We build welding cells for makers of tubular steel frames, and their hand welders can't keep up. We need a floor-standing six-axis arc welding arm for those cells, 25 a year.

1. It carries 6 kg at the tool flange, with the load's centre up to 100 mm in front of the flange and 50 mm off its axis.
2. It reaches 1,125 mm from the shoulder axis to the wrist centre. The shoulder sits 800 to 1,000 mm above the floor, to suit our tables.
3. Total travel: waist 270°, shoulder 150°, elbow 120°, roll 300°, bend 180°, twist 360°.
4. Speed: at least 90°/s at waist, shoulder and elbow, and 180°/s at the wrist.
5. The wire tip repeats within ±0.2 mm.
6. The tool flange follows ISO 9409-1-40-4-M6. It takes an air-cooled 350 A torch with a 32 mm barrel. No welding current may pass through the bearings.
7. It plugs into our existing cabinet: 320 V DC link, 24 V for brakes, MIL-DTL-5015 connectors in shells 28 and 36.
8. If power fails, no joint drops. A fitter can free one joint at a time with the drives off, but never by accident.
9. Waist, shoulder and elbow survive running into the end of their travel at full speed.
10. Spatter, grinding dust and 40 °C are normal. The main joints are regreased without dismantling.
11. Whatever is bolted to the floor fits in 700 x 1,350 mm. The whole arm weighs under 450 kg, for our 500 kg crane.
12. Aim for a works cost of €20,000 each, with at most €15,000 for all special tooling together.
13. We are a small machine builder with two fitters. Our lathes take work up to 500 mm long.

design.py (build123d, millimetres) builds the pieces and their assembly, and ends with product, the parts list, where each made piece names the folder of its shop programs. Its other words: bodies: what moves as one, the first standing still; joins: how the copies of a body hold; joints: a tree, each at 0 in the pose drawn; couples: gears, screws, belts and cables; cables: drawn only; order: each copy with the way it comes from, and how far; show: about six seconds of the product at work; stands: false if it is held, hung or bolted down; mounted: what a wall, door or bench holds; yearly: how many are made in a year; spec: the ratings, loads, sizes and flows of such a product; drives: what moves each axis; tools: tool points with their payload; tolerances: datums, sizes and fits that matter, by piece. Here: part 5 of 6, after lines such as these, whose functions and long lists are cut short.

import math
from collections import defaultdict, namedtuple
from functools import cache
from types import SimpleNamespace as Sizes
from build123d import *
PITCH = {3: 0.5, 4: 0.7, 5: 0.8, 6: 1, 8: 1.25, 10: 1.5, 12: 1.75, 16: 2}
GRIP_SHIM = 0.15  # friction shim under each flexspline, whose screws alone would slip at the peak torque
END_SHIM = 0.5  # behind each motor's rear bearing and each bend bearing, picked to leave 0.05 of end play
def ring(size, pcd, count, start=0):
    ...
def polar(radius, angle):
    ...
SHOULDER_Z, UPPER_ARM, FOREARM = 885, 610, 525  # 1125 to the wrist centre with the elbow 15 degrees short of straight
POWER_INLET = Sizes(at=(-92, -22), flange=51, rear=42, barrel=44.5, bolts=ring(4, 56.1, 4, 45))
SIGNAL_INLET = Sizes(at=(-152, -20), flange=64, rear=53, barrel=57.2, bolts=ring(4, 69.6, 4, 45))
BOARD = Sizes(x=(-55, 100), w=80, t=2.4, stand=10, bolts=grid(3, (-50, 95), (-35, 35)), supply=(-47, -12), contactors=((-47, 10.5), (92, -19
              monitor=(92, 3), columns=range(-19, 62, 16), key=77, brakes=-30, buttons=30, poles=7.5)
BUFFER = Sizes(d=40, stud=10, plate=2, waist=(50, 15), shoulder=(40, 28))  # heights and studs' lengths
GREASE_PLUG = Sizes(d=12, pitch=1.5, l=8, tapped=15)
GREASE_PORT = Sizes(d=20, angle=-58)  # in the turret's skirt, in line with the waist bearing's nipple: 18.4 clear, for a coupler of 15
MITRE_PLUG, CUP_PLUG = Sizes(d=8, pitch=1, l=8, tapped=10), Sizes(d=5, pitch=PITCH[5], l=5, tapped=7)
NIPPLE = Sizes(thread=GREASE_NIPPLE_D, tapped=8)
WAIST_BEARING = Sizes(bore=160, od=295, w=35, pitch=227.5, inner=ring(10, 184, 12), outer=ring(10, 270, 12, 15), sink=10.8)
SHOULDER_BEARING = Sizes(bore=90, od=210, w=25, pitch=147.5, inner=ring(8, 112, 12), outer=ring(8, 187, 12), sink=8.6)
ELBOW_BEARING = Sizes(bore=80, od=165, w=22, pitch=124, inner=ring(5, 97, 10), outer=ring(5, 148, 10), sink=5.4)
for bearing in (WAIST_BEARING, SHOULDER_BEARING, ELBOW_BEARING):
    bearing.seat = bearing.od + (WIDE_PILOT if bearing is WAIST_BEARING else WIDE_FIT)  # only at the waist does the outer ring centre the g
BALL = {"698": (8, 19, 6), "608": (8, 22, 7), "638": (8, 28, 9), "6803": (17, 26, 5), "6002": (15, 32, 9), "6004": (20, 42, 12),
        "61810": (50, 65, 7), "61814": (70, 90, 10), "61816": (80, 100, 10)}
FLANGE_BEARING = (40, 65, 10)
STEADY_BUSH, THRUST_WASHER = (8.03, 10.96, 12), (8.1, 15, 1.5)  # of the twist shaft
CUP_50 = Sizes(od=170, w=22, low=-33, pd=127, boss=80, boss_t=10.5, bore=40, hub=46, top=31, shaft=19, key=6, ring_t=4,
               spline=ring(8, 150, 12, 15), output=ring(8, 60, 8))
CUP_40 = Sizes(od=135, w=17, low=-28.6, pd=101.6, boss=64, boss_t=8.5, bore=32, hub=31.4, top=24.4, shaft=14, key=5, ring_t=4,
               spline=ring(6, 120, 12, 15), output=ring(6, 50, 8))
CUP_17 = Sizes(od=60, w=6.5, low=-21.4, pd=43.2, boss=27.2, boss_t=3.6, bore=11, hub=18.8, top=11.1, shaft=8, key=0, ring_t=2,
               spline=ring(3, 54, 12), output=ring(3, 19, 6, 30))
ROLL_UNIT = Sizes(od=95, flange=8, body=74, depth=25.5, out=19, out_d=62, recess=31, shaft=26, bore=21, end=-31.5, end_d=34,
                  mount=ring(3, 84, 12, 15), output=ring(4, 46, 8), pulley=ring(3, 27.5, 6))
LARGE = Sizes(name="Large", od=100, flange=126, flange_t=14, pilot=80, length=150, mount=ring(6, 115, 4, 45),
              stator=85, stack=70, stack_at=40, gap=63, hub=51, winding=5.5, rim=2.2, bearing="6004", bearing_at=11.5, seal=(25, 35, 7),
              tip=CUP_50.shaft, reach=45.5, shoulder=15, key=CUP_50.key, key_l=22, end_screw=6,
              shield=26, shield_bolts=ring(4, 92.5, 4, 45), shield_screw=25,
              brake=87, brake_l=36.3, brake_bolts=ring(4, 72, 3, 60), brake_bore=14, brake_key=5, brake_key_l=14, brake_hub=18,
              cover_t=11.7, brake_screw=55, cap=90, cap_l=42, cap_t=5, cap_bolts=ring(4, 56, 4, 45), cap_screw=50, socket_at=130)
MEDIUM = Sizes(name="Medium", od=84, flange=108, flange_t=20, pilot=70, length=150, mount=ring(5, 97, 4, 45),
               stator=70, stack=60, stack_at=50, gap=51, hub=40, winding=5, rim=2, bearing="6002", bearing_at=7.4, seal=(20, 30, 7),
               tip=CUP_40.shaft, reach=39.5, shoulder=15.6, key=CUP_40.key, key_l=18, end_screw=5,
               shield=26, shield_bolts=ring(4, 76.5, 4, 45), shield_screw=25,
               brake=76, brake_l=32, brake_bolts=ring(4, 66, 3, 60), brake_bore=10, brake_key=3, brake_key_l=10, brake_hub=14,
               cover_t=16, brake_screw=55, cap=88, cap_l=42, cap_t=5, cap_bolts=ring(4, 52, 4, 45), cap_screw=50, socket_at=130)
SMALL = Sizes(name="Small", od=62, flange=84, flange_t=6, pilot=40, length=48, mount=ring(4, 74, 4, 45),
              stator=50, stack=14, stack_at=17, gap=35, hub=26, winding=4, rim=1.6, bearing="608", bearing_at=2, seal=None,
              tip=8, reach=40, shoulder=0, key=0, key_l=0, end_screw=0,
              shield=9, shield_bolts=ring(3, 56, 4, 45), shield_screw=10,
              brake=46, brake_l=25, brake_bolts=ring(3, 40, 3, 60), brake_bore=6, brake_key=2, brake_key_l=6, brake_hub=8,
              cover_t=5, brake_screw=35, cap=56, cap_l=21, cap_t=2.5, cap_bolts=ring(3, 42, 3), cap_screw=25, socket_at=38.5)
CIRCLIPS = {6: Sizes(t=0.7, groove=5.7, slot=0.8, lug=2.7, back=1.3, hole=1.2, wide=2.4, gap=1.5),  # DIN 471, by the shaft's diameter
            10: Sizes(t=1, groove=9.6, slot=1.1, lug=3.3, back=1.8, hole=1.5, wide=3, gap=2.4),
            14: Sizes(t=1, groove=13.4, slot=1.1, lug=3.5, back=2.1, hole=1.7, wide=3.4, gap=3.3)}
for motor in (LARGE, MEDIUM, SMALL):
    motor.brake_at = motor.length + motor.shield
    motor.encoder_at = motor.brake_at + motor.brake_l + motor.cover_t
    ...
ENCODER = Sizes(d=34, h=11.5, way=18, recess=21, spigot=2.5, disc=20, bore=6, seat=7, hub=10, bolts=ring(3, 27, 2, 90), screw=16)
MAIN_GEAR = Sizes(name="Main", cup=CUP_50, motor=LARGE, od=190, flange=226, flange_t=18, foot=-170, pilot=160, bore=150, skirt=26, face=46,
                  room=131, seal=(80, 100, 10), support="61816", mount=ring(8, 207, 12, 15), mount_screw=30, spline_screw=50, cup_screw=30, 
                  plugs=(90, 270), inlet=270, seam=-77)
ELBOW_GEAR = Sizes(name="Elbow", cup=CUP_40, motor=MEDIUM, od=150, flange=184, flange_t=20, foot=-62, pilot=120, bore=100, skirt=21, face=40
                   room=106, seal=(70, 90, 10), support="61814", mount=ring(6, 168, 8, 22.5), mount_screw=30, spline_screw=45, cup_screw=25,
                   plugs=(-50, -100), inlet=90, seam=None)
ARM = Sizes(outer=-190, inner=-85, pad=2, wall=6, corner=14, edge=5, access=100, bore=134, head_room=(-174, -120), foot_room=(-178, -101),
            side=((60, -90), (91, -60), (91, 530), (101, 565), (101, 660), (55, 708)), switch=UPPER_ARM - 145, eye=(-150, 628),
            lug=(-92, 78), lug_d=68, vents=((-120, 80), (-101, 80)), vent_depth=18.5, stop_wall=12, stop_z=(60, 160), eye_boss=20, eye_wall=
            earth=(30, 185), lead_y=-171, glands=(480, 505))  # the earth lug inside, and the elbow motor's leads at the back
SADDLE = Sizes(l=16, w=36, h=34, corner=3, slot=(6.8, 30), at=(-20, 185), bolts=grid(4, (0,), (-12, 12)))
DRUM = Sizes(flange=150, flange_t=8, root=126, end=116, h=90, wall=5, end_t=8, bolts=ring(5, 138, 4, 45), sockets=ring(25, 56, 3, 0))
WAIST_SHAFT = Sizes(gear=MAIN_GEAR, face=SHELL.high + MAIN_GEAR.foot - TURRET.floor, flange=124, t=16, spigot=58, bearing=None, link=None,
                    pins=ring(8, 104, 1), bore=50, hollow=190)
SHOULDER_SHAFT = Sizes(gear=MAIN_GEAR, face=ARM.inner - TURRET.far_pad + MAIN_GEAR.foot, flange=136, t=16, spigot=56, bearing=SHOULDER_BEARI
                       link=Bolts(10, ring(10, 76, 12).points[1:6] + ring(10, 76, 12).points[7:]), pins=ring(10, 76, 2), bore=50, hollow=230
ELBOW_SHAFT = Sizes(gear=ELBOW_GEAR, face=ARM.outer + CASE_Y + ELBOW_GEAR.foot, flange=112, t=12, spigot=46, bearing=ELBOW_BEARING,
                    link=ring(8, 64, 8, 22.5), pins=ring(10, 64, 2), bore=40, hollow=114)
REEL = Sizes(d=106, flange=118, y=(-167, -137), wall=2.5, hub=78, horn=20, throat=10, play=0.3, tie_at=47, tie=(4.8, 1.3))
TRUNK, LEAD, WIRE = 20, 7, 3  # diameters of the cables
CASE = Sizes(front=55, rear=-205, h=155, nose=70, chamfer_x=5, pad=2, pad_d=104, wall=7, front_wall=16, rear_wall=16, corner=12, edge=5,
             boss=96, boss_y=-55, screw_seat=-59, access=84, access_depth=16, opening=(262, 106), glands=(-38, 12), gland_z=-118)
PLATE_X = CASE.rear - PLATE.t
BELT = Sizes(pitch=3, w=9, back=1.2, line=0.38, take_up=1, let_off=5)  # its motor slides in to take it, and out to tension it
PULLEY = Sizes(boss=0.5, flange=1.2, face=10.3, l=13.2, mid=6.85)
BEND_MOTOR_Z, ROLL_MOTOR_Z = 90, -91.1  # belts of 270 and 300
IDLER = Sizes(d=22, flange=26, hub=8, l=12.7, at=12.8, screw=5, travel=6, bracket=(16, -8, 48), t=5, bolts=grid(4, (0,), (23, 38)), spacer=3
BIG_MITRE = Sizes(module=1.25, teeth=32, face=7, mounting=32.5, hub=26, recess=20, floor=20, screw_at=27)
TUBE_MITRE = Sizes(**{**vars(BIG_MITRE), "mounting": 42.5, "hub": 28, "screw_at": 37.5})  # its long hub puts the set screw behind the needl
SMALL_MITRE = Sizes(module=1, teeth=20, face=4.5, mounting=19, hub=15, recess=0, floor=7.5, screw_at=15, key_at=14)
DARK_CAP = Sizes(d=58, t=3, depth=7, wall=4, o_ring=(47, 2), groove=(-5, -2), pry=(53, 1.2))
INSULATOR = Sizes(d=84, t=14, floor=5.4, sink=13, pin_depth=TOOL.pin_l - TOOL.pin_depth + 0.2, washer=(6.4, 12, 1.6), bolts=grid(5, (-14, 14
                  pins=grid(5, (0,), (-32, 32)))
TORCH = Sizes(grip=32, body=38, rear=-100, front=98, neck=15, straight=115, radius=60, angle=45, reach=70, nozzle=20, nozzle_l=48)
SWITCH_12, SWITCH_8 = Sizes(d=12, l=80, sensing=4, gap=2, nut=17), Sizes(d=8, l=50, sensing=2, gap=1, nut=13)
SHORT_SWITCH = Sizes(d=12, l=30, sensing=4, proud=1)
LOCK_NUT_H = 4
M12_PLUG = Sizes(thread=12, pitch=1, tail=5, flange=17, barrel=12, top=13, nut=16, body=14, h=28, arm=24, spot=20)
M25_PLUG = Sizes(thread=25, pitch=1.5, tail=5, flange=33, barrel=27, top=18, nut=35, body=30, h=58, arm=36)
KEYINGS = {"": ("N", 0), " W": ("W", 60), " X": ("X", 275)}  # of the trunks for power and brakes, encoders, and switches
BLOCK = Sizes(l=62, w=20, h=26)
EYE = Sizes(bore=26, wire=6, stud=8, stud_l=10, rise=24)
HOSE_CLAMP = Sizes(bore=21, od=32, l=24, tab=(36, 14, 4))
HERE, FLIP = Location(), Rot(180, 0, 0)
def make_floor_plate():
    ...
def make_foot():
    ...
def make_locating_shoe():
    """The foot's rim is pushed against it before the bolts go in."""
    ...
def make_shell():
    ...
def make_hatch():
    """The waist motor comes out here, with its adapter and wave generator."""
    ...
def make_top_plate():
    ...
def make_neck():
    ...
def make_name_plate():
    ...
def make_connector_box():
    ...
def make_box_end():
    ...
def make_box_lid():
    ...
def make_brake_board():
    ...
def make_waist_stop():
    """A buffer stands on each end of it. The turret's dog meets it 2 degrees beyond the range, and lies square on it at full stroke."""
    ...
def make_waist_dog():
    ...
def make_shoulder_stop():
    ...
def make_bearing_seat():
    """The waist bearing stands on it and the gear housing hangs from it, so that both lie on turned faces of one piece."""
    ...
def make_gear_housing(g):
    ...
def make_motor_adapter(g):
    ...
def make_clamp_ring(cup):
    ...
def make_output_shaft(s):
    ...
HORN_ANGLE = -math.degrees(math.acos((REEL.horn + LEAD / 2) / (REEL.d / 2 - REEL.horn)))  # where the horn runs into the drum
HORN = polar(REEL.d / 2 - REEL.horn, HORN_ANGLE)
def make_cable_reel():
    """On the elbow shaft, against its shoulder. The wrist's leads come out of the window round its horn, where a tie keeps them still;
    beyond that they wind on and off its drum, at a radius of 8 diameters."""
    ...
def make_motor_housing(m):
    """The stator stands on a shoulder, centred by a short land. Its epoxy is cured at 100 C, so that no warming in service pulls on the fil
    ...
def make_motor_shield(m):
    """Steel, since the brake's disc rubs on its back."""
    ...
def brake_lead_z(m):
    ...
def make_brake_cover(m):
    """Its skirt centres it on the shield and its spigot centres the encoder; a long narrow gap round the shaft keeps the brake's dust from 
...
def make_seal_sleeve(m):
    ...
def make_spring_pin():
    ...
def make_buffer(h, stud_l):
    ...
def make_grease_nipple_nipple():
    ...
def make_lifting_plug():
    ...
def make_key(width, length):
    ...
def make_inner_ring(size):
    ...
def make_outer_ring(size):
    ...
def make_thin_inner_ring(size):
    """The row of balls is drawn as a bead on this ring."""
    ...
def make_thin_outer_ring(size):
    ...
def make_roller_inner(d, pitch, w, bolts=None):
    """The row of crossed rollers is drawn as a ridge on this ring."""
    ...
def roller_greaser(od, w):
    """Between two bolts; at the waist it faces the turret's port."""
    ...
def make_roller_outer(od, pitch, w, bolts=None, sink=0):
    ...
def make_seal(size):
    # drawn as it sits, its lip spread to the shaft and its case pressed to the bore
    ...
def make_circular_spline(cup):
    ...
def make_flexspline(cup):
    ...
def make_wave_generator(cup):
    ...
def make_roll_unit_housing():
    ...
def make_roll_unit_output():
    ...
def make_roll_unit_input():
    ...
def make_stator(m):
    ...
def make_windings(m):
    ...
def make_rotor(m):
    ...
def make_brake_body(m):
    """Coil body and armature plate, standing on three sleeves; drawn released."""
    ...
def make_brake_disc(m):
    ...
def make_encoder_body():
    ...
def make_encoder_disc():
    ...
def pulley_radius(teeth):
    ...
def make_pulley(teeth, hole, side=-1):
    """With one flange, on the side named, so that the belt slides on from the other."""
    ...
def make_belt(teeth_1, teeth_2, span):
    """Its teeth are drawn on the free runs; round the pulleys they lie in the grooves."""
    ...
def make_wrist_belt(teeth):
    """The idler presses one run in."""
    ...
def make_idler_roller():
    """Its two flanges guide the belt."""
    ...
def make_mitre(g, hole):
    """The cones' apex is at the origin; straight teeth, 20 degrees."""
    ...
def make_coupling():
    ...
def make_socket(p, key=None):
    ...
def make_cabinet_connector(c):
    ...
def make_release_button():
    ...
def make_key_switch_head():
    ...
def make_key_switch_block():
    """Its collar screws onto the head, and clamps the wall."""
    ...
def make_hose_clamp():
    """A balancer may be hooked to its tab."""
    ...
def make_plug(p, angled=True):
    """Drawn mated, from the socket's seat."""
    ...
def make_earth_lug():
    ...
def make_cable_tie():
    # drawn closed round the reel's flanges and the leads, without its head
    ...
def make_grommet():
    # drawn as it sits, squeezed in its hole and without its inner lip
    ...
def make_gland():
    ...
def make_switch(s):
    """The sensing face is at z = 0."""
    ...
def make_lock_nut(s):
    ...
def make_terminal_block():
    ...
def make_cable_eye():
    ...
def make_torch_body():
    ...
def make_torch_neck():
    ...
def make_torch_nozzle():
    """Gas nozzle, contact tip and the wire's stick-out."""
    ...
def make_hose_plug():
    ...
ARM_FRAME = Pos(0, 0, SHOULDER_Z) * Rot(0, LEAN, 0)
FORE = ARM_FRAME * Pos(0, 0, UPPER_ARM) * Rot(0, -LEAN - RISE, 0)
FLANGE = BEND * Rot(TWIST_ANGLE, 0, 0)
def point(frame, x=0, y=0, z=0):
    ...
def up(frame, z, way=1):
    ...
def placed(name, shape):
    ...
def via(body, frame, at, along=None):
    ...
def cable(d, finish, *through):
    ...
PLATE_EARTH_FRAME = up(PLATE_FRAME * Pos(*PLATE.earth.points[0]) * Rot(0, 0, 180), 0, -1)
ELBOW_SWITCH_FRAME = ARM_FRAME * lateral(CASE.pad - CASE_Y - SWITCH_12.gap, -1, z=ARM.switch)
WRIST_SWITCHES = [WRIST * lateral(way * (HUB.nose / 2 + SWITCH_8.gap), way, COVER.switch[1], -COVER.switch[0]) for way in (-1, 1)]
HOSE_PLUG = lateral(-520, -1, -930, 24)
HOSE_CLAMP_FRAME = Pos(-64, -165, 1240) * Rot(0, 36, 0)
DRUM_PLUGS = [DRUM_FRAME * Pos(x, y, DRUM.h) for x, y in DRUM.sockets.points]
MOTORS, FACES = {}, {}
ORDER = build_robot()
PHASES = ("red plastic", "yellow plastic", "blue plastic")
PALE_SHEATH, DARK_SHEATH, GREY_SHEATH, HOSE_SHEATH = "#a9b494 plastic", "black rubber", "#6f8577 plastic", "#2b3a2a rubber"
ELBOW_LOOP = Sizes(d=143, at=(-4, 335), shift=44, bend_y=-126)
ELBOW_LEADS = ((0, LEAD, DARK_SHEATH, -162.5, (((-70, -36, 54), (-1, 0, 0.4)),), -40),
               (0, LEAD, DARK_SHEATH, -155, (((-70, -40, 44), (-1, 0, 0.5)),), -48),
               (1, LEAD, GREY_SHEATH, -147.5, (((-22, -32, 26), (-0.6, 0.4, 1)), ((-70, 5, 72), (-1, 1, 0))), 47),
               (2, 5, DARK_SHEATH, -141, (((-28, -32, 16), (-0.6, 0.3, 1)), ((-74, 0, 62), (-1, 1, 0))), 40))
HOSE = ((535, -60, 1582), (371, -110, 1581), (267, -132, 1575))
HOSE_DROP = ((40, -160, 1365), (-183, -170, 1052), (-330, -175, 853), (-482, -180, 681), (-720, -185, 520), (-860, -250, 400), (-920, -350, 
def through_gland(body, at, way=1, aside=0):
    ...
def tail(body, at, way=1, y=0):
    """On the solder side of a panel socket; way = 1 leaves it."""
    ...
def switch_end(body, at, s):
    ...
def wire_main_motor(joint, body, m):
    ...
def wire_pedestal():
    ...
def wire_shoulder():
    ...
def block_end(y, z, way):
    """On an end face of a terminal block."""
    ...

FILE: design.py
def wire_arm():
    arm = lambda at, along=None: via("upper arm", ARM_FRAME, at, along)
    fore = lambda at, along=None: via("forearm", FORE, at, along)

    def rise(k, x, y, aside):
        straight = DRUM.h + (4 if y == ARM.lead_y else -20)
        return [tail("upper arm", DRUM_PLUGS[k], 1, aside), via("upper arm", DRUM_PLUGS[k], (0, aside, -straight), (0, 0, -1)), arm((x, y, 130), (0, 0, 1))]

    def round_about(on, middle, radius, angle, y, climb=0):
        """Going clockwise, seen from the elbow's motor."""
        (x, z), (u, w) = polar(radius, angle), polar(1, angle - 90)
        return on((middle[0] + x, y, middle[1] + z), (u, climb, w))

    for k, (plug, gland, x, z) in enumerate(zip(wire_main_motor("elbow", "upper arm", MEDIUM), ARM_GLANDS, (-46, -36), ARM.glands)):
        over = [arm((-142 + 6 * k, -200, z + 30), (0, -1, 1)), arm((-104 + 4 * k, -275, UPPER_ARM + 14 * k), (0.6, -0.8, 0.9)),
                *[via("upper arm", FACES["elbow"], (62, -18, 130), (0, 0, 1))] * k]
        back = [plug[0], plug[1], [-v for v in plug[2]]]
        cable(LEAD, (DARK_SHEATH, GREY_SHEATH)[k], *rise(k, x, ARM.lead_y, 8), arm((x, ARM.lead_y, z - 40), (0, 0, 1)), *through_gland("upper arm", ARM_FRAME * gland), *over, back)
    loop, wrap, horn = ELBOW_LOOP, (REEL.d + LEAD) / 2, REEL.horn + LEAD / 2
    for n, (k, d, finish, y, beside, hole) in enumerate(ELBOW_LEADS):
        clamped = [arm((SADDLE.at[0], y + loop.shift, SADDLE.at[1] + way * SADDLE.l / 2), (0, 0, 1)) for way in (-1, 1)]
        looped = [round_about(arm, loop.at, loop.d / 2, 180 - turn, y + loop.shift * (1 - turn / 360), -loop.shift / (math.pi * loop.d) * (0 < turn < 360)) for turn in range(0, 361, 45)]
        wound = [round_about(arm, (0, UPPER_ARM), wrap, angle, y) for angle in (180, 150, 120)] + [round_about(fore, (0, 0), wrap, angle, y) for angle in (35, -5, HORN_ANGLE)]
        turned_in = [round_about(fore, HORN, horn, angle, y) for angle in (-90, -135, -180)]
        z = HORN[1] + loop.bend_y - y
        cable(d, finish, *rise(k, SADDLE.at[0], y + loop.shift - 4, -8 * (n == 1)), *clamped, *looped, *wound, *turned_in,
              fore((0, loop.bend_y, z), (0, 1, 0)), fore((0, -64, z), (0, 1, 0)), *[fore(*spot) for spot in beside], fore((CASE.rear + 50, hole, 62), (-1, 0, 0)),
              fore((PLATE_X + 2, hole, 62), (-1, 0, 0)), block_end(hole + math.copysign(11, hole), 21, -1))
    cable(4, DARK_SHEATH, *rise(2, 4, ARM.lead_y, 8), arm((4, ARM.lead_y, 400), (0, 0, 1)), via("upper arm", ELBOW_SWITCH_FRAME, (-18, 0, SWITCH_12.l + 18), (1, 0, 0)),
          switch_end("upper arm", ELBOW_SWITCH_FRAME, SWITCH_12))
    cable(WIRE, "green plastic", *rise(0, ARM.earth[0], ARM.foot_room[1] - 6, 4), via("upper arm", ARM_FRAME * ARM_EARTH, (18, 0, 2.5), (-1, 0, 0)))
    for at, z in zip(CASE_SWITCHES, (-56, -68)):
        switch = up(FORE * at, SHORT_SWITCH.proud, -1)
        cable(WIRE, DARK_SHEATH, block_end(117 + z, -21, -1), fore((PLATE_X + 2, 44, z), (1, 0, 0)), fore((CASE.rear + 40, 44, z), (1, 0, 0)),
              fore((at.position.X - 10, -5, min(at.position.Z, z)), (0.4, -1, 0.4 * (at.position.Z > z))), switch_end("forearm", switch, SHORT_SWITCH))


def wire_wrist():
    fore = lambda at, along=None: via("forearm", FORE, at, along)
    m = SMALL
    for name, z in zip(("bend", "twist", "roll"), MOTOR_ZS):
        at, sense = FACES[name], (z > 0) - (z < 0)
        # diameter, finish, where it starts and its way there, its place in the grommet, and its row and column on the terminal blocks
        leads = [(1.3, finish, (21, 2 * u, m.stack_at + m.stack + m.winding), (1, 0, 0.8), (u, m.socket_at + v), -50, u)
                 for finish, (u, v) in zip(PHASES, ring(0, 1.8, 3, 90).points)]
        leads += [(WIRE, DARK_SHEATH, (m.brake / 2, 0, brake_lead_z(m)), (1, 0, 0), (0, brake_lead_z(m)), -60, 0),
                  (WIRE, "grey plastic", (-ENCODER.d / 2, 0, encoder_lead_z(m)), (-1, 0, 0), (0, encoder_lead_z(m)), 50, 0)]
        for d, finish, start, along, (u, height), y, column in leads:
            x, side = (FORE.inverse() * at).position.X - height, math.copysign(1, -y)
            turn = fore((x, y, z - 22 * sense), (0, 0, -sense)) if sense else fore((x + 18, y, 5 * column), (1, 0, 0))
            cable(d, finish, via("forearm", at, start, along), via("forearm", at, (side * (m.od / 2 + 2 + 2 * (finish == DARK_SHEATH)), u, height), (side, 0, 0)), turn,
                  fore((PLATE_X - BLOCK.h, y, 12.5 * sense + 5 * column), (1, 0, 0)))
    cable(WIRE, "green plastic", via("forearm", PLATE_EARTH_FRAME, (18, 0, 2.5), (1, 0, 0)), fore((PLATE_X - 18, -60, 62), (0, 0, -1)), block_end(-61, 21, -1))
    # each hangs in a bow that is long enough to wrap round the forearm at both ends of the roll
    hangs = (((146, -45, -158), (238, -62, -168), (358, -100, -151), (461, -155, -105)),
             ((146, 10, -168), (235, 30, -181), (325, 60, -160), (385, 110, -115), (435, 150, -98), (485, 140, -122)))
    entries = (((-10, 28, SWITCH_8.l + 26), (0.3, -1, 0)), ((0, 0, SWITCH_8.l + 34), (0, 0, -1)))
    for gland, switch, hang, entry, y, way in zip(CASE_GLANDS, WRIST_SWITCHES, hangs, entries, (40, 48), (-1, 1)):
        cable(LEAD, DARK_SHEATH, block_end(55 + 4 * way, -21, -1), fore((PLATE_X + 2, y, -62), (1, 0, 0)), fore((CASE.rear + 50, y, -62), (1, 0, 0)),
              *through_gland("forearm", FORE * gland), *[fore(p) for p in hang], via("roll", switch, *entry), switch_end("roll", switch, SWITCH_8))


def wire_torch():
    """Current, gas, wire and trigger leads in one hose, to the feeder's central connector."""
    eye, drop = ARM_FRAME * ARM_EYE, [via("upper arm" if p[2] > 1000 else "base", HERE, p) for p in HOSE_DROP]
    clamp = [via("upper arm", HOSE_CLAMP_FRAME, (0, 0, way * HOSE_CLAMP.l / 2), (0, 0, -1)) for way in (1, -1)]
    cable(22, HOSE_SHEATH, via("flange", FLANGE * TORCH_FRAME, (TORCH.rear, 0, 0), (-1, 0, 0)), *[via("forearm", HERE, p) for p in HOSE],
          via("upper arm", eye, (0, 0, EYE.rise), (-1, 0, 0.15)), drop[0], *clamp, *drop[1:],
          via("base", HOSE_PLUG, (0, 0, 0), (0, 0, 1)))


wire_pedestal()
wire_shoulder()
wire_arm()
wire_wrist()
wire_torch()

if __name__ == "__main__":
    assembly = Compound(children=[
        *placed("Floor plate", make_floor_plate()),  # Floor plate
        *placed("Locating shoe", make_locating_shoe()),  # Locating shoe
        *placed("Foot", make_foot()),  # Foot
        *placed("Shell", make_shell()),  # Shell
        *placed("Hatch", make_hatch()),  # Hatch
        *placed("Top plate", make_top_plate()),  # Top plate
        *placed("Neck", make_neck()),  # Neck
        *placed("Connector box", make_connector_box()),  # Connector box
        *placed("Box end", make_box_end()),  # Box end
        *placed("Box lid", make_box_lid()),  # Box lid
        *placed("Name plate", make_name_plate()),  # Name plate
        *placed("Brake board", make_brake_board()),  # Brake board
        *placed("Waist stop", make_waist_stop()),  # Waist stop
        *placed("Shoulder stop", make_shoulder_stop()),  # Shoulder stop
        *placed("Bearing seat", make_bearing_seat()),  # Bearing seat
        *placed("Turret", make_turret()),  # Turret
        *placed("Upper arm", make_upper_arm()),  # Upper arm
        *placed("Cable drum", make_cable_drum()),  # Cable drum
        *placed("Main gear housing", make_gear_housing(MAIN_GEAR)),  # Main gear housing
        *placed("Elbow gear housing", make_gear_housing(ELBOW_GEAR)),  # Elbow gear housing
        *placed("Main motor adapter", make_motor_adapter(MAIN_GEAR)),  # Main motor adapter
        *placed("Elbow motor adapter", make_motor_adapter(ELBOW_GEAR)),  # Elbow motor adapter
        *placed("Main clamp ring", make_clamp_ring(CUP_50)),  # Main clamp ring
        *placed("Elbow clamp ring", make_clamp_ring(CUP_40)),  # Elbow clamp ring
        *placed("Wrist clamp ring", make_clamp_ring(CUP_17)),  # Wrist clamp ring
        *placed("Waist shaft", make_output_shaft(WAIST_SHAFT)),  # Waist shaft
        *placed("Shoulder shaft", make_output_shaft(SHOULDER_SHAFT)),  # Shoulder shaft
        *placed("Elbow shaft", make_output_shaft(ELBOW_SHAFT)),  # Elbow shaft
        *placed("Large motor housing", make_motor_housing(LARGE)),  # Large motor housing
        *placed("Large motor shield", make_motor_shield(LARGE)),  # Large motor shield
        *placed("Large brake cover", make_brake_cover(LARGE)),  # Large brake cover
        *placed("Large encoder cap", make_encoder_cap(LARGE)),  # Large encoder cap
        *placed("Large motor shaft", make_motor_shaft(LARGE)),  # Large motor shaft
        *placed("Medium motor housing", make_motor_housing(MEDIUM)),  # Medium motor housing
        *placed("Medium motor shield", make_motor_shield(MEDIUM)),  # Medium motor shield
        *placed("Medium brake cover", make_brake_cover(MEDIUM)),  # Medium brake cover
        *placed("Medium encoder cap", make_encoder_cap(MEDIUM)),  # Medium encoder cap
        *placed("Medium motor shaft", make_motor_shaft(MEDIUM)),  # Medium motor shaft
        *placed("Small motor housing", make_motor_housing(SMALL)),  # Small motor housing
        *placed("Small motor shield", make_motor_shield(SMALL)),  # Small motor shield
        *placed("Small brake cover", make_brake_cover(SMALL)),  # Small brake cover
        *placed("Small encoder cap", make_encoder_cap(SMALL)),  # Small encoder cap
        *placed("Small motor shaft", make_motor_shaft(SMALL)),  # Small motor shaft
        *placed("Gear case", make_gear_case()),  # Gear case
        *placed("Side cover", make_side_cover()),  # Side cover
        *placed("Motor plate", make_motor_plate()),  # Motor plate
        *placed("Motor stool", make_motor_stool()),  # Motor stool
        *placed("Reducer bracket", make_reducer_bracket()),  # Reducer bracket
        *placed("Hood", make_hood()),  # Hood
        *placed("Hood side", make_hood_side()),  # Hood side
        *placed("Forearm", make_forearm()),  # Forearm
        *placed("Collar", make_collar()),  # Collar
        *placed("Roll tube", make_roll_tube()),  # Roll tube
        *placed("Rear roll flange", make_rear_roll_flange()),  # Rear roll flange
        *placed("Front roll flange", make_front_roll_flange()),  # Front roll flange
        *placed("Bend tube", make_bend_tube()),  # Bend tube
        *placed("Front bend tube", make_front_bend_tube()),  # Front bend tube
        *placed("Twist shaft", make_twist_shaft()),  # Twist shaft
        *placed("Wrist fork", make_wrist_fork()),  # Wrist fork
        *placed("Wrist cover", make_wrist_cover()),  # Wrist cover
        *placed("Wrist cap", make_wrist_cap()),  # Wrist cap
        *placed("Trunnion", make_trunnion()),  # Trunnion
        *placed("Bearing cartridge", make_bearing_cartridge()),  # Bearing cartridge
        *placed("Input cartridge", make_input_cartridge()),  # Input cartridge
        *placed("Bend cross shaft", make_wrist_shaft(BEND_CROSS)),  # Bend cross shaft
        *placed("Twist cross shaft", make_wrist_shaft(TWIST_CROSS)),  # Twist cross shaft
        *placed("Bend input shaft", make_wrist_shaft(BEND_INPUT)),  # Bend input shaft
        *placed("Twist idler shaft", make_wrist_shaft(TWIST_IDLER)),  # Twist idler shaft
        *placed("Twist input shaft", make_wrist_shaft(TWIST_INPUT)),  # Twist input shaft
        *placed("Bend housing", make_bend_housing()),  # Bend housing
        *placed("Twist housing", make_twist_housing()),  # Twist housing
        *placed("Bearing retainer", make_bearing_retainer()),  # Bearing retainer
        *placed("Flange disc", make_flange_disc()),  # Flange disc
        *placed("Tool flange", make_tool_flange()),  # Tool flange
        *placed("Insulator", make_insulator()),  # Insulator
        *placed("Torch holder", make_torch_holder()),  # Torch holder
        *placed("Torch clamp", make_torch_clamp()),  # Torch clamp
        *placed("Waist dog", make_waist_dog()),  # Waist dog
        *placed("Elbow dog", make_elbow_dog()),  # Elbow dog
        *placed("Elbow stop", make_elbow_stop(1)),  # Elbow stop
        *placed("Elbow up stop", make_elbow_stop(-1)),  # Elbow up stop
        *placed("Elbow pad", make_elbow_pad()),  # Elbow pad
        *placed("Cable reel", make_cable_reel()),  # Cable reel
        *placed("Lead saddle", make_lead_saddle()),  # Lead saddle
        *placed("Arm cover", make_arm_cover()),  # Arm cover
        *placed("Shoulder vane", make_shoulder_vane()),  # Shoulder vane
        *placed("Idler bracket", make_idler_bracket()),  # Idler bracket
        *placed("Twist bearing cup", make_twist_bearing_cup()),  # Twist bearing cup
        *placed("Waist bearing inner ring", make_roller_inner(WAIST_BEARING.bore, WAIST_BEARING.pitch, WAIST_BEARING.w, WAIST_BEARING.inner)),  # Waist bearing inner ring
        *placed("Waist bearing outer ring", make_roller_outer(WAIST_BEARING.od, WAIST_BEARING.pitch, WAIST_BEARING.w, WAIST_BEARING.outer, WAIST_BEARING.sink)),  # Waist bearing outer ring
        *placed("Shoulder bearing inner ring", make_roller_inner(SHOULDER_BEARING.bore, SHOULDER_BEARING.pitch, SHOULDER_BEARING.w, SHOULDER_BEARING.inner)),  # Shoulder bearing inner ring
        *placed("Shoulder bearing outer ring", make_roller_outer(SHOULDER_BEARING.od, SHOULDER_BEARING.pitch, SHOULDER_BEARING.w, SHOULDER_BEARING.outer, SHOULDER_BEARING.sink)),  # Shoulder bearing outer ring
        *placed("Elbow bearing inner ring", make_roller_inner(ELBOW_BEARING.bore, ELBOW_BEARING.pitch, ELBOW_BEARING.w, ELBOW_BEARING.inner)),  # Elbow bearing inner ring
        *placed("Elbow bearing outer ring", make_roller_outer(ELBOW_BEARING.od, ELBOW_BEARING.pitch, ELBOW_BEARING.w, ELBOW_BEARING.outer, ELBOW_BEARING.sink)),  # Elbow bearing outer ring
        *placed("Flange bearing inner ring", make_roller_inner(FLANGE_BEARING[0], 52, FLANGE_BEARING[2])),  # Flange bearing inner ring
        *placed("Flange bearing outer ring", make_roller_outer(FLANGE_BEARING[1], 52, FLANGE_BEARING[2])),  # Flange bearing outer ring
        *placed("Main circular spline", make_circular_spline(CUP_50)),  # Main circular spline
        *placed("Main flexspline", make_flexspline(CUP_50)),  # Main flexspline
        *placed("Main wave generator", make_wave_generator(CUP_50)),  # Main wave generator
        *placed("Elbow circular spline", make_circular_spline(CUP_40)),  # Elbow circular spline
        *placed("Elbow flexspline", make_flexspline(CUP_40)),  # Elbow flexspline
        *placed("Elbow wave generator", make_wave_generator(CUP_40)),  # Elbow wave generator
        *placed("Bend circular spline", make_circular_spline(CUP_17)),  # Bend circular spline
        *placed("Bend flexspline", make_flexspline(CUP_17)),  # Bend flexspline
        *placed("Bend wave generator", make_wave_generator(CUP_17)),  # Bend wave generator
        *placed("Twist circular spline", make_circular_spline(CUP_17)),  # Twist circular spline
        *placed("Twist flexspline", make_flexspline(CUP_17)),  # Twist flexspline
        *placed("Twist wave generator", make_wave_generator(CUP_17)),  # Twist wave generator
        *placed("Roll reducer housing", make_roll_unit_housing()),  # Roll reducer housing
        *placed("Roll reducer output", make_roll_unit_output()),  # Roll reducer output
        *placed("Roll reducer input", make_roll_unit_input()),  # Roll reducer input
        *placed("Large stator", make_stator(LARGE)),  # Large stator
        *placed("Large windings", make_windings(LARGE)),  # Large windings
        *placed("Large rotor", make_rotor(LARGE)),  # Large rotor
        *placed("Large brake", make_brake_body(LARGE)),  # Large brake
        *placed("Large brake disc", make_brake_disc(LARGE)),  # Large brake disc
        *placed("Medium stator", make_stator(MEDIUM)),  # Medium stator
        *placed("Medium windings", make_windings(MEDIUM)),  # Medium windings
        *placed("Medium rotor", make_rotor(MEDIUM)),  # Medium rotor
        *placed("Medium brake", make_brake_body(MEDIUM)),  # Medium brake
        *placed("Medium brake disc", make_brake_disc(MEDIUM)),  # Medium brake disc
        *placed("Small stator", make_stator(SMALL)),  # Small stator
        *placed("Small windings", make_windings(SMALL)),  # Small windings
        *placed("Small rotor", make_rotor(SMALL)),  # Small rotor
        *placed("Small brake", make_brake_body(SMALL)),  # Small brake
        *placed("Small brake disc", make_brake_disc(SMALL)),  # Small brake disc
        *placed("Encoder", make_encoder_body()),  # Encoder
        *placed("Encoder disc", make_encoder_disc()),  # Encoder disc
        *placed("Wrist pulley", make_pulley(24, 8)),  # Wrist pulley
        *placed("Motor pulley", make_pulley(30, 8)),  # Motor pulley
        *placed("Bend tube pulley", make_pulley(30, 17, 1)),  # Bend tube pulley
        *placed("Roll pulley", make_pulley(48, 21, 1)),  # Roll pulley
        *placed("Bend belt", make_belt(30, 30, BEND_MOTOR_Z)),  # Bend belt
        *placed("Roll belt", make_belt(48, 30, -ROLL_MOTOR_Z)),  # Roll belt
        *placed("Wrist belt", make_wrist_belt(24)),  # Wrist belt
        *placed("Idler hub", make_sleeve(IDLER.screw + 0.05, IDLER.hub, IDLER.l)),  # Idler hub
        *placed("Idler roller", make_idler_roller()),  # Idler roller

        *placed("Idler spacer", make_sleeve(5.3, IDLER.hub, IDLER.spacer)),  # Idler spacer
        *placed("Bend tube mitre gear", make_mitre(TUBE_MITRE, 17)),  # Bend tube mitre gear
        *placed("Bend cross mitre gear", make_mitre(BIG_MITRE, 8)),  # Bend cross mitre gear
        *placed("Small mitre gear", make_mitre(SMALL_MITRE, 8)),  # Small mitre gear
        *placed("Coupling", make_coupling()),  # Coupling
        *placed("Needle bearing cup", make_needle_bearing_cup()),  # Needle bearing cup
        *placed("Needle bearing needles", make_needle_bearing_needles()),  # Needle bearing needles
        *placed("End washer M6", make_sleeve(6.6, 22, 2)),  # End washer M6
        *placed("End washer M5", make_sleeve(5.5, 18, 2)),  # End washer M5
        *placed("Board spacer", make_sleeve(3.2, 6, BOARD.stand)),  # Board spacer
        *placed("Dowel 3x8", make_dowel(3)),  # Dowel 3x8
        *placed("Dowel 5x10", make_dowel(5)),  # Dowel 5x10
        *placed("Dowel 6x12", make_dowel(6)),  # Dowel 6x12
        *placed("Dowel 8x20", make_dowel(8)),  # Dowel 8x20
        *placed("Dowel 10x20", make_dowel(10)),  # Dowel 10x20
        *placed("Power socket", make_socket(M12_PLUG)),  # Power socket
        *placed("Encoder socket", make_socket(M12_PLUG)),  # Encoder socket
        *placed("Harness socket", make_socket(M25_PLUG, KEYINGS[""][1])),  # Harness socket
        *placed("Harness socket W", make_socket(M25_PLUG, KEYINGS[" W"][1])),  # Harness socket W
        *placed("Harness socket X", make_socket(M25_PLUG, KEYINGS[" X"][1])),  # Harness socket X
        *placed("Harness inlet", make_socket(M25_PLUG, KEYINGS[""][1])),  # Harness inlet
        *placed("Harness inlet W", make_socket(M25_PLUG, KEYINGS[" W"][1])),  # Harness inlet W
        *placed("Harness inlet X", make_socket(M25_PLUG, KEYINGS[" X"][1])),  # Harness inlet X
        *placed("Cabinet connector", make_cabinet_connector(POWER_INLET)),  # Cabinet connector
        *placed("Cabinet signal connector", make_cabinet_connector(SIGNAL_INLET)),  # Cabinet signal connector
        *placed("Release button", make_release_button()),  # Release button
        *placed("Key switch", make_key_switch_head()),  # Key switch
        *placed("Key switch block", make_key_switch_block()),  # Key switch block
        *placed("Screw plug", make_set_screw(GREASE_PLUG.d, GREASE_PLUG.l)),  # Screw plug
        *placed("Port plug", make_set_screw(GREASE_PORT.d, GREASE_PLUG.l)),  # Port plug
        *placed("Mitre grease plug", make_set_screw(MITRE_PLUG.d, MITRE_PLUG.l)),  # Mitre grease plug
        *placed("Cup grease plug", make_set_screw(CUP_PLUG.d, CUP_PLUG.l)),  # Cup grease plug
        *placed("Lifting plug", make_lifting_plug()),  # Lifting plug
        *placed("Grease nipple", make_grease_nipple_nipple()),  # Grease nipple
        *placed("Hose clamp", make_hose_clamp()),  # Hose clamp
        *placed("Torch connector", make_hose_plug()),  # Torch connector
        *placed("Power plug", make_plug(M12_PLUG)),  # Power plug
        *placed("Encoder plug", make_plug(M12_PLUG)),  # Encoder plug
        *placed("Harness plug", make_plug(M25_PLUG, angled=False)),  # Harness plug
        *placed("Harness plug W", make_plug(M25_PLUG, angled=False)),  # Harness plug W
        *placed("Harness plug X", make_plug(M25_PLUG, angled=False)),  # Harness plug X
        *placed("Angled harness plug", make_plug(M25_PLUG)),  # Angled harness plug
        *placed("Angled harness plug W", make_plug(M25_PLUG)),  # Angled harness plug W
        *placed("Angled harness plug X", make_plug(M25_PLUG)),  # Angled harness plug X
        *placed("Grommet", make_grommet()),  # Grommet
        *placed("Washer M6", make_sleeve(*INSULATOR.washer)),  # Washer M6
        *placed("Earth lug", make_earth_lug()),  # Earth lug
        *placed("Gland", make_gland()),  # Gland
        *placed("Proximity switch M12", make_switch(SWITCH_12)),  # Proximity switch M12
        *placed("Proximity switch M8", make_switch(SWITCH_8)),  # Proximity switch M8
        *placed("Overtravel switch", make_switch(SHORT_SWITCH)),  # Overtravel switch
        *placed("Cable tie", make_cable_tie()),  # Cable tie
        *placed("Switch nut M12", make_lock_nut(SWITCH_12)),  # Switch nut M12
        *placed("Switch nut M8", make_lock_nut(SWITCH_8)),  # Switch nut M8
        *placed("Main friction shim", make_grip_shim(CUP_50)),  # Main friction shim
        *placed("Elbow friction shim", make_grip_shim(CUP_40)),  # Elbow friction shim
        *placed("Wrist friction shim", make_grip_shim(CUP_17)),  # Wrist friction shim
        *placed("Large motor shim", make_sleeve(30, 41.9, END_SHIM)),  # Large motor shim
        *placed("Medium motor shim", make_sleeve(22, 31.9, END_SHIM)),  # Medium motor shim
        *placed("Small motor shim", make_sleeve(16, 21.9, END_SHIM)),  # Small motor shim
        *placed("Bend bearing shim", make_sleeve(60, 64.9, END_SHIM)),  # Bend bearing shim
        *placed("Twist input shim", make_sleeve(8.05, 14, 1)),  # Twist input shim
        *placed("Steady bush", make_sleeve(*STEADY_BUSH, edge=0.3)),  # Steady bush
        *placed("Thrust washer", make_sleeve(*THRUST_WASHER)),  # Thrust washer
        *placed("Waist buffer", make_buffer(*BUFFER.waist)),  # Waist buffer
        *placed("Shoulder buffer", make_buffer(*BUFFER.shoulder)),  # Shoulder buffer
        *placed("Cap O-ring", make_o_ring(*DARK_CAP.o_ring)),  # Cap O-ring
        *placed("Blanking plug", make_set_screw(8, 8)),  # Blanking plug
        *placed("Terminal block", make_terminal_block()),  # Terminal block
        *placed("Cable eye", make_cable_eye()),  # Cable eye
        *placed("Torch body", make_torch_body()),  # Torch body
        *placed("Torch neck", make_torch_neck()),  # Torch neck
        *placed("Torch nozzle", make_torch_nozzle()),  # Torch nozzle
        *placed("Bearing 608 inner ring", make_inner_ring(BALL["608"])),  # Bearing 608 inner ring
        *placed("Bearing 608 outer ring", make_outer_ring(BALL["608"])),  # Bearing 608 outer ring
        *placed("Bearing 638 inner ring", make_inner_ring(BALL["638"])),  # Bearing 638 inner ring
        *placed("Bearing 638 outer ring", make_outer_ring(BALL["638"])),  # Bearing 638 outer ring
        *placed("Bearing 698 inner ring", make_inner_ring(BALL["698"])),  # Bearing 698 inner ring
        *placed("Bearing 698 outer ring", make_outer_ring(BALL["698"])),  # Bearing 698 outer ring
        *placed("Bearing 6002 inner ring", make_inner_ring(BALL["6002"])),  # Bearing 6002 inner ring
        *placed("Bearing 6002 outer ring", make_outer_ring(BALL["6002"])),  # Bearing 6002 outer ring
        *placed("Bearing 6004 inner ring", make_inner_ring(BALL["6004"])),  # Bearing 6004 inner ring
        *placed("Bearing 6004 outer ring", make_outer_ring(BALL["6004"])),  # Bearing 6004 outer ring
        *placed("Bearing 6803 inner ring", make_inner_ring(BALL["6803"])),  # Bearing 6803 inner ring
        *placed("Bearing 6803 outer ring", make_outer_ring(BALL["6803"])),  # Bearing 6803 outer ring
        *placed("Bearing 61810 inner ring", make_thin_inner_ring(BALL["61810"])),  # Bearing 61810 inner ring
        *placed("Bearing 61810 outer ring", make_thin_outer_ring(BALL["61810"])),  # Bearing 61810 outer ring
        *placed("Bearing 61814 inner ring", make_thin_inner_ring(BALL["61814"])),  # Bearing 61814 inner ring
        *placed("Bearing 61814 outer ring", make_thin_outer_ring(BALL["61814"])),  # Bearing 61814 outer ring
        *placed("Bearing 61816 inner ring", make_thin_inner_ring(BALL["61816"])),  # Bearing 61816 inner ring
        *placed("Bearing 61816 outer ring", make_thin_outer_ring(BALL["61816"])),  # Bearing 61816 outer ring
        *placed("Button screw M4x8", make_button_screw(8)),  # Button screw M4x8
        *placed("Button screw M4x12", make_button_screw(12)),  # Button screw M4x12
        *placed("Countersunk screw M4x12", make_countersunk_screw(12)),  # Countersunk screw M4x12
        *placed("Key 2x6", make_key(2, 6)),  # Key 2x6
        *placed("Key 2x8", make_key(2, 8)),  # Key 2x8
        *placed("Key 2x10", make_key(2, 10)),  # Key 2x10
        *placed("Key 3x10", make_key(3, 10)),  # Key 3x10
        *placed("Key 5x14", make_key(5, 14)),  # Key 5x14
        *placed("Key 5x18", make_key(5, 18)),  # Key 5x18
        *placed("Key 6x22", make_key(6, 22)),  # Key 6x22
        *placed("Screw M3x8", make_cap_screw(3, 8)),  # Screw M3x8
        *placed("Screw M3x10", make_cap_screw(3, 10)),  # Screw M3x10
        *placed("Screw M3x12", make_cap_screw(3, 12)),  # Screw M3x12
        *placed("Screw M3x16", make_cap_screw(3, 16)),  # Screw M3x16
        *placed("Screw M3x25", make_cap_screw(3, 25)),  # Screw M3x25
        *placed("Screw M3x35", make_cap_screw(3, 35)),  # Screw M3x35
        *placed("Screw M4x10", make_cap_screw(4, 10)),  # Screw M4x10
        *placed("Screw M4x12", make_cap_screw(4, 12)),  # Screw M4x12
        *placed("Screw M4x16", make_cap_screw(4, 16)),  # Screw M4x16
        *placed("Screw M4x25", make_cap_screw(4, 25)),  # Screw M4x25
        *placed("Screw M4x30", make_cap_screw(4, 30)),  # Screw M4x30
        *placed("Screw M4x40", make_cap_screw(4, 40)),  # Screw M4x40
        *placed("Screw M4x50", make_cap_screw(4, 50)),  # Screw M4x50
        *placed("Screw M4x55", make_cap_screw(4, 55)),  # Screw M4x55
        *placed("Screw M5x6", make_cap_screw(5, 6)),  # Screw M5x6
        *placed("Screw M5x8", make_cap_screw(5, 8)),  # Screw M5x8
        *placed("Screw M5x12", make_cap_screw(5, 12)),  # Screw M5x12
        *placed("Screw M5x16", make_cap_screw(5, 16)),  # Screw M5x16
        *placed("Screw M5x20", make_cap_screw(5, 20)),  # Screw M5x20
        *placed("Screw M5x30", make_cap_screw(5, 30)),  # Screw M5x30
        *placed("Screw M5x35", make_cap_screw(5, 35)),  # Screw M5x35
        *placed("Screw M6x16", make_cap_screw(6, 16)),  # Screw M6x16
        *placed("Screw M6x20", make_cap_screw(6, 20)),  # Screw M6x20
        *placed("Screw M6x22", make_cap_screw(6, 22)),  # Screw M6x22
        *placed("Screw M6x25", make_cap_screw(6, 25)),  # Screw M6x25
        *placed("Screw M6x30", make_cap_screw(6, 30)),  # Screw M6x30
        *placed("Screw M6x45", make_cap_screw(6, 45)),  # Screw M6x45
        *placed("Screw M6x70", make_cap_screw(6, 70)),  # Screw M6x70
        *placed("Screw M8x20", make_cap_screw(8, 20)),  # Screw M8x20
        *placed("Screw M8x25", make_cap_screw(8, 25)),  # Screw M8x25
        *placed("Screw M8x30", make_cap_screw(8, 30)),  # Screw M8x30
        *placed("Screw M8x50", make_cap_screw(8, 50)),  # Screw M8x50
        *placed("Screw M10x30", make_cap_screw(10, 30)),  # Screw M10x30
        *placed("Screw M10x35", make_cap_screw(10, 35)),  # Screw M10x35
        *placed("Screw M10x40", make_cap_screw(10, 40)),  # Screw M10x40
        *placed("Screw M10x90", make_cap_screw(10, 90)),  # Screw M10x90
        *placed("Screw M12x35", make_cap_screw(12, 35)),  # Screw M12x35
        *placed("Screw M16x45", make_cap_screw(16, 45)),  # Screw M16x45
        *placed("Circlip 6", make_circlip(SMALL.clip)),  # Circlip 6
        *placed("Circlip 10", make_circlip(MEDIUM.clip)),  # Circlip 10
        *placed("Circlip 14", make_circlip(LARGE.clip)),  # Circlip 14
        *placed("Spring pin", make_spring_pin()),  # Spring pin
        *placed("Large seal sleeve", make_seal_sleeve(LARGE)),  # Large seal sleeve
        *placed("Medium seal sleeve", make_seal_sleeve(MEDIUM)),  # Medium seal sleeve
        *placed("Seal 20x30x7", make_seal(MEDIUM.seal)),  # Seal 20x30x7
        *placed("Seal 25x35x7", make_seal(LARGE.seal)),  # Seal 25x35x7
        *placed("Seal 50x62x5", make_seal((50, 62, 5))),  # Seal 50x62x5
        *placed("Seal 70x90x10", make_seal((70, 90, 10))),  # Seal 70x90x10
        *placed("Seal 80x100x10", make_seal((80, 100, 10))),  # Seal 80x100x10
        *placed("Set screw M3x4", make_set_screw(3, 4)),  # Set screw M3x4
        *placed("Set screw M3x5", make_set_screw(3, 5)),  # Set screw M3x5
        *placed("Set screw M3x6", make_set_screw(3, 6)),  # Set screw M3x6
    ])

S235, S355, C45 = "mild steel S235", "structural steel S355", "steel C45"
AL, AL_CAST, AL_SHEET = "aluminium 6061-T6", "aluminium A356", "aluminium 5052-H32"
BLUE, SLATE, NAVY, BLACK, PALE = "#93bbd9 paint", "#405c7e paint", "#27334a paint", "#262b35 paint", "#d0d8d4 paint"
MOTOR_BLACK, STEEL = "#17181b paint", "bright steel"
MAIN_REDUCER = "strain wave reducer, cup component set 50, 160 to 1, 529 N m"
ELBOW_REDUCER = "strain wave reducer, cup component set 40, 160 to 1, 294 N m"
ROLL_REDUCER = "strain wave reducer, hollow unit 20, 80 to 1, 34 N m, bore 21"
BEND_REDUCER = "strain wave reducer, cup component set 17, 100 to 1, 24 N m"
TWIST_REDUCER = "strain wave reducer, cup component set 17, 50 to 1, 16 N m"
LARGE_MOTOR = "frameless servo motor 85 x 70, bore 51, 5.5 N m, 3000 rpm, 320 V, 6.5 A"
MEDIUM_MOTOR = "frameless servo motor 70 x 60, bore 40, 3 N m, 3000 rpm, 320 V, 3.6 A"
SMALL_MOTOR = "frameless servo motor 50 x 14, bore 26, 0.42 N m, 4500 rpm, 320 V, 0.9 A"
LARGE_BRAKE = "spring-applied brake 6 N m, 24 V, bore 14, 87 x 36.3"  # the holding version of the 4 N m brake, with stronger springs
MEDIUM_BRAKE = "spring-applied brake 2 N m, 24 V, bore 10, 76 x 32"
SMALL_BRAKE = "spring-applied brake 0.5 N m, 24 V, bore 6, 46 x 25"
ENCODER_KIT = "optical kit encoder 34, bore 6, absolute multi-turn, 17 bit, 5 V"
NEEDLE_BEARING = "drawn cup needle bearing HK0810, 8 x 12 x 10"
BELT_IDLER = "plain idler pulley 22 x 12.7 for a 9 mm belt, two flanges, on two ball bearings, bore 5"
ENABLING_KEY = "panel key switch 22 mm, 2 positions, spring return, 2 NO, 24 V, 4 A"
MIG_TORCH = "MIG robot torch, air-cooled, 350 A, 45 degree neck, with a locating hole"
STANDARDS = {"Screw": "ISO4762", "Set screw": "ISO4026", "Button screw": "ISO7380", "Countersunk screw": "ISO10642"}


def made(folder, material, finish, **more):
    return {"folder": folder, "material": material, "finish": finish, **more}


def bought(name, material, finish, grams, **more):
    return {"bought": name, "material": material, "finish": finish, "grams": grams, **more}


def thread(male, d, pitch, start, end, at=(0, 0)):
    return {"male": male, "d": d, "pitch": pitch, "from": [*at, start], "to": [*at, end]}


def taps(bolts, start, end):
    return [thread(False, bolts.size, PITCH[bolts.size], start, end, at) for at in bolts.points]


def side_tap(inside, outside, z, turn=0):
    return {"male": False, "d": 3, "pitch": PITCH[3], "from": [*polar(outside / 2, turn), z], "to": [*polar(inside / 2, turn), z]}


def nipple_tap(at):
    return {"male": False, "d": NIPPLE.thread, "pitch": PITCH[NIPPLE.thread], "from": point(at), "to": point(at, z=-NIPPLE.tapped)}


def grip_shim(cup, grams):
    return bought(f"friction shim for a flexspline, diamond-coated, {cup.boss} x {cup.bore} x {GRIP_SHIM}", "spring steel", "grey steel", grams)


def buffer(h, stud_l, finish, grams):
    name = f"stop buffer {BUFFER.d} x {h}, polyurethane 90 Shore A on a steel plate, stud M{BUFFER.stud} x {stud_l}"
    return bought(name, "polyurethane rubber", finish, grams, threads=[thread(True, BUFFER.stud, PITCH[BUFFER.stud], 0, -stud_l)])


def shim(inside, outside, grams, t=END_SHIM):
    return bought(f"shim ring DIN 988, {inside} x {outside} x {t}", "steel", STEEL, grams)


def circlip(d, grams):
    c = CIRCLIPS[d]
    return bought(f"shaft circlip DIN 471 {d} x {c.t}, groove {c.groove} x {c.slot}", "spring steel", "blackened spring steel", grams)


def slewing(b, load, grams, **more):
    return bought(f"bolted crossed roller bearing {b.bore} x {b.od} x {b.w}, sealed on both sides (UU), static {load} kN", "bearing steel", "ground steel", grams, **more)


def pulley(teeth, hole, grams):
    threads = [] if hole == ROLL_UNIT.bore else [side_tap(hole, 2 * pulley_radius(teeth), PULLEY.mid)]
    return bought(f"timing pulley HTD 3M, {teeth} teeth, 9 mm belt, bore {hole}{' with keyway' * bool(threads)}, one flange, without hub", "aluminium", "aluminium", grams, threads=threads)


def belt(length):
    return bought(f"toothed belt HTD {length}-3M-9, glass cords, {length // BELT.pitch} teeth", "rubber CR", "black rubber", round(length / 50, 1))


def mitre(g, hole, grams):
    return bought(f"mitre gear, module {g.module}, {g.teeth} teeth, bore {hole} with keyway, hardened", "alloy steel", "blackened steel", grams, threads=[side_tap(hole, g.hub, g.screw_at)])


def socket(name, p, grams):
    return bought(name, "brass", "brass", grams, threads=[thread(True, p.thread, p.pitch, 0, -p.tail), thread(True, p.barrel, p.pitch, p.top, 3)])


def plug(name, p, grams):
    return bought(name, "brass", "#9a9560 paint", grams, threads=[thread(False, p.barrel, p.pitch, 4, p.top)])


def trunk_connectors():
    """Each trunk has a keying of its own; whatever is live when a joint is parted has socket contacts."""
    pieces = {}
    for keying, (letter, _) in KEYINGS.items():
        kind = f"shell 16, keying {letter}, 26 {{}} contacts of size 20, 600 V, 7.5 A".format
        pieces["Harness socket" + keying] = socket("circular panel connector, " + kind("socket"), M25_PLUG, 55)
        pieces["Angled harness plug" + keying] = plug("angled circular plug, " + kind("pin"), M25_PLUG, 115)
        pieces["Harness plug" + keying] = plug("circular plug, " + kind("socket"), M25_PLUG, 95)
        pieces["Harness inlet" + keying] = socket("circular panel connector, " + kind("pin"), M25_PLUG, 55)
    return pieces


def switch(s, grams):
    return bought(f"inductive proximity switch M{s.d} x 1, {s.l} long, senses all metals at {s.sensing} mm, 24 V", "brass", "nickel", grams, threads=[thread(True, s.d, 1, 0.5, s.l - 4)])


def switch_nut(s, grams):
    return bought(f"thin lock nut M{s.d} x 1, {s.nut} across flats, {LOCK_NUT_H} high", "brass", "nickel", grams, threads=[thread(False, s.d, 1, 0, LOCK_NUT_H)])


def standard(name):
    """Screws, dowels, keys, seals and ball bearings are named by their sizes."""
    kind, _, size = name.rpartition(" ")
    if kind in STANDARDS:
        return {"bought": f"{STANDARDS[kind]} {size}", "finish": "blackened steel"}
    if kind == "Dowel":
        return {"bought": f"ISO2338 {size}"}
    if kind == "Key":
        width, length = map(int, size.split("x"))
        return bought(f"parallel key DIN6885 A {width} x {width} x {length}, steel C45", C45, STEEL, round(width * width * length * 0.0075, 1))
    if kind == "Seal":
        d, od, w = map(int, size.split("x"))
        return bought(f"rotary shaft seal {d} x {od} x {w}, type A, nbr", "rubber NBR", "black rubber", round((od * od - d * d) * w * 0.0014))
    _, number, side, _ = name.split()
    d, od, w = BALL[number]
    if len(number) < 5 and number != "638":
        return {"bought": f"BEARING {number}"}
    return bought(f"{'thin section ' * (len(number) == 5)}ball bearing {number}-2RS, {d} x {od} x {w}", "bearing steel", STEEL, round((od * od - d * d) * w * (0.0017 if side == "inner" else 0.0025)))


PIECES = {
    "Floor plate": made("floor_plate", S235, PALE),
    "Locating shoe": made("locating_shoe", S235, BLACK),
    "Foot": made("foot", S235, BLACK),
    "Shell": made("shell", S235, BLACK),
    "Hatch": made("hatch", S235, BLACK),
    "Top plate": made("top_plate", S235, BLACK),
    "Neck": made("neck", S235, BLACK),
    "Connector box": made("connector_box", S235, BLACK),
    "Box end": made("box_end", S235, BLACK),
    "Box lid": made("box_lid", AL, BLACK),
    "Name plate": made("name_plate", AL_SHEET, PALE),
    "Brake board": made("brake_board", "FR4", "green"),
    "Waist stop": made("waist_stop", AL, BLACK),
    "Shoulder stop": made("shoulder_stop", C45, BLUE),
    "Bearing seat": made("bearing_seat", AL, "aluminium"),
    "Turret": made("turret", "cast iron", BLUE),
    "Upper arm": made("upper_arm", AL_CAST, BLUE),
    "Cable drum": made("cable_drum", AL, NAVY),
    "Main gear housing": made("main_gear_housing", AL, BLUE),
    "Elbow gear housing": made("elbow_gear_housing", AL, BLUE),
    "Main motor adapter": made("main_motor_adapter", AL, BLACK),
    "Elbow motor adapter": made("elbow_motor_adapter", AL, BLUE),
    "Main clamp ring": made("main_clamp_ring", C45, STEEL),
    "Elbow clamp ring": made("elbow_clamp_ring", C45, STEEL),
    "Wrist clamp ring": made("wrist_clamp_ring", C45, STEEL),
    "Waist shaft": made("waist_shaft", C45, STEEL),
    "Shoulder shaft": made("shoulder_shaft", C45, STEEL),
    "Elbow shaft": made("elbow_shaft", C45, STEEL),
    "Large motor housing": made("large_motor_housing", AL, MOTOR_BLACK),
    "Large motor shield": made("large_motor_shield", C45, "blackened steel"),
    "Large brake cover": made("large_brake_cover", AL, MOTOR_BLACK),
    "Large encoder cap": made("large_encoder_cap", AL, "#eceae4 paint"),
    "Large motor shaft": made("large_motor_shaft", C45, STEEL),
    "Medium motor housing": made("medium_motor_housing", AL, MOTOR_BLACK),
    "Medium motor shield": made("medium_motor_shield", C45, "blackened steel"),
    "Medium brake cover": made("medium_brake_cover", AL, MOTOR_BLACK),
    "Medium encoder cap": made("medium_encoder_cap", AL, "#eceae4 paint"),
    "Medium motor shaft": made("medium_motor_shaft", C45, STEEL),
    "Small motor housing": made("small_motor_housing", AL, MOTOR_BLACK),
    "Small motor shield": made("small_motor_shield", C45, "blackened steel"),
    "Small brake cover": made("small_brake_cover", AL, MOTOR_BLACK),
    "Small encoder cap": made("small_encoder_cap", AL, "#eceae4 paint"),
    "Small motor shaft": made("small_motor_shaft", C45, STEEL),
    "Gear case": made("gear_case", AL_CAST, BLUE),
    "Side cover": made("side_cover", AL, BLUE),
    "Motor plate": made("motor_plate", AL, "aluminium"),
    "Motor stool": made("motor_stool", AL, "aluminium"),
    "Reducer bracket": made("reducer_bracket", AL, "aluminium"),
    "Hood": made("hood", AL_SHEET, SLATE),
    "Hood side": made("hood_side", AL_SHEET, SLATE),
    "Forearm": made("forearm", AL, BLUE),
    "Collar": made("collar", AL, MOTOR_BLACK),
    "Roll tube": made("roll_tube", S355, STEEL),
    "Rear roll flange": made("rear_roll_flange", S355, STEEL),
    "Front roll flange": made("front_roll_flange", S355, STEEL),
    "Bend tube": made("bend_tube", S355, STEEL),
    "Front bend tube": made("front_bend_tube", S355, STEEL),
    "Twist shaft": made("twist_shaft", "hardened shaft steel", STEEL),
    "Wrist fork": made("wrist_fork", AL_CAST, BLUE),
    "Wrist cover": made("wrist_cover", AL_CAST, BLUE),
    "Wrist cap": made("wrist_cap", "acetal (POM)", "#232b3a plastic"),
    "Trunnion": made("trunnion", AL, "aluminium"),
    "Bearing cartridge": made("bearing_cartridge", AL, "aluminium"),
    "Input cartridge": made("input_cartridge", AL, "aluminium"),
    "Bend cross shaft": made("bend_cross_shaft", C45, STEEL),
    "Twist cross shaft": made("twist_cross_shaft", C45, STEEL),
    "Bend input shaft": made("bend_input_shaft", C45, STEEL),
    "Twist idler shaft": made("twist_idler_shaft", C45, STEEL),
    "Twist input shaft": made("twist_input_shaft", C45, STEEL),
    "Bend housing": made("bend_housing", AL, BLUE),
    "Twist housing": made("twist_housing", AL, MOTOR_BLACK),
    "Bearing retainer": made("bearing_retainer", AL, "aluminium"),
    "Flange disc": made("flange_disc", C45, STEEL),
    "Tool flange": made("tool_flange", "stainless steel 303", "stainless steel"),
    "Insulator": made("insulator", "phenolic laminate", "#d9d6c8 plastic"),
    "Torch holder": made("torch_holder", AL, "#b4b99c paint"),
    "Torch clamp": made("torch_clamp", AL, "aluminium"),
    "Waist dog": made("waist_dog", C45, BLUE),
    "Elbow dog": made("elbow_dog", C45, BLUE),
    "Elbow stop": made("elbow_stop", AL, BLUE),
    "Elbow up stop": made("elbow_up_stop", AL, BLUE),
    "Elbow pad": made("elbow_pad", "TPU", BLUE.replace("paint", "rubber")),  # polyurethane, 92 Shore A
    "Cable reel": made("cable_reel", "PA12", "white plastic"),
    "Lead saddle": made("lead_saddle", "PA12", "white plastic"),
    "Arm cover": made("arm_cover", AL_SHEET, BLUE),
    "Shoulder vane": made("shoulder_vane", S235, BLUE),
    "Idler bracket": made("idler_bracket", S235, STEEL),
    "Twist bearing cup": made("twist_bearing_cup", C45, STEEL),
    "Waist bearing inner ring": slewing(WAIST_BEARING, 173, 4854, threads=taps(WAIST_BEARING.inner, 0, WAIST_BEARING.w)),
    "Waist bearing outer ring": slewing(WAIST_BEARING, 173, 6546, threads=[nipple_tap(roller_greaser(WAIST_BEARING.od, WAIST_BEARING.w))]),
    "Shoulder bearing inner ring": slewing(SHOULDER_BEARING, 76.8, 1859, threads=taps(SHOULDER_BEARING.inner, 0, SHOULDER_BEARING.w)),
    "Shoulder bearing outer ring": slewing(SHOULDER_BEARING, 76.8, 3041),
    "Elbow bearing inner ring": slewing(ELBOW_BEARING, 50.9, 1121, threads=taps(ELBOW_BEARING.inner, 0, ELBOW_BEARING.w)),
    "Elbow bearing outer ring": slewing(ELBOW_BEARING, 50.9, 1479),
    "Flange bearing inner ring": bought("crossed roller bearing 40 x 65 x 10, split outer ring, 10.6 kN", "bearing steel", STEEL, 65),
    "Flange bearing outer ring": bought("crossed roller bearing 40 x 65 x 10, split outer ring, 10.6 kN", "bearing steel", STEEL, 95),
    "Main circular spline": bought(MAIN_REDUCER, "cast iron", "grey steel", 1600),
    "Main flexspline": bought(MAIN_REDUCER, "alloy steel", STEEL, 640),
    "Main wave generator": bought(MAIN_REDUCER, "bearing steel", STEEL, 960),
    "Elbow circular spline": bought(ELBOW_REDUCER, "cast iron", "grey steel", 850),
    "Elbow flexspline": bought(ELBOW_REDUCER, "alloy steel", STEEL, 340),
    "Elbow wave generator": bought(ELBOW_REDUCER, "bearing steel", STEEL, 510),
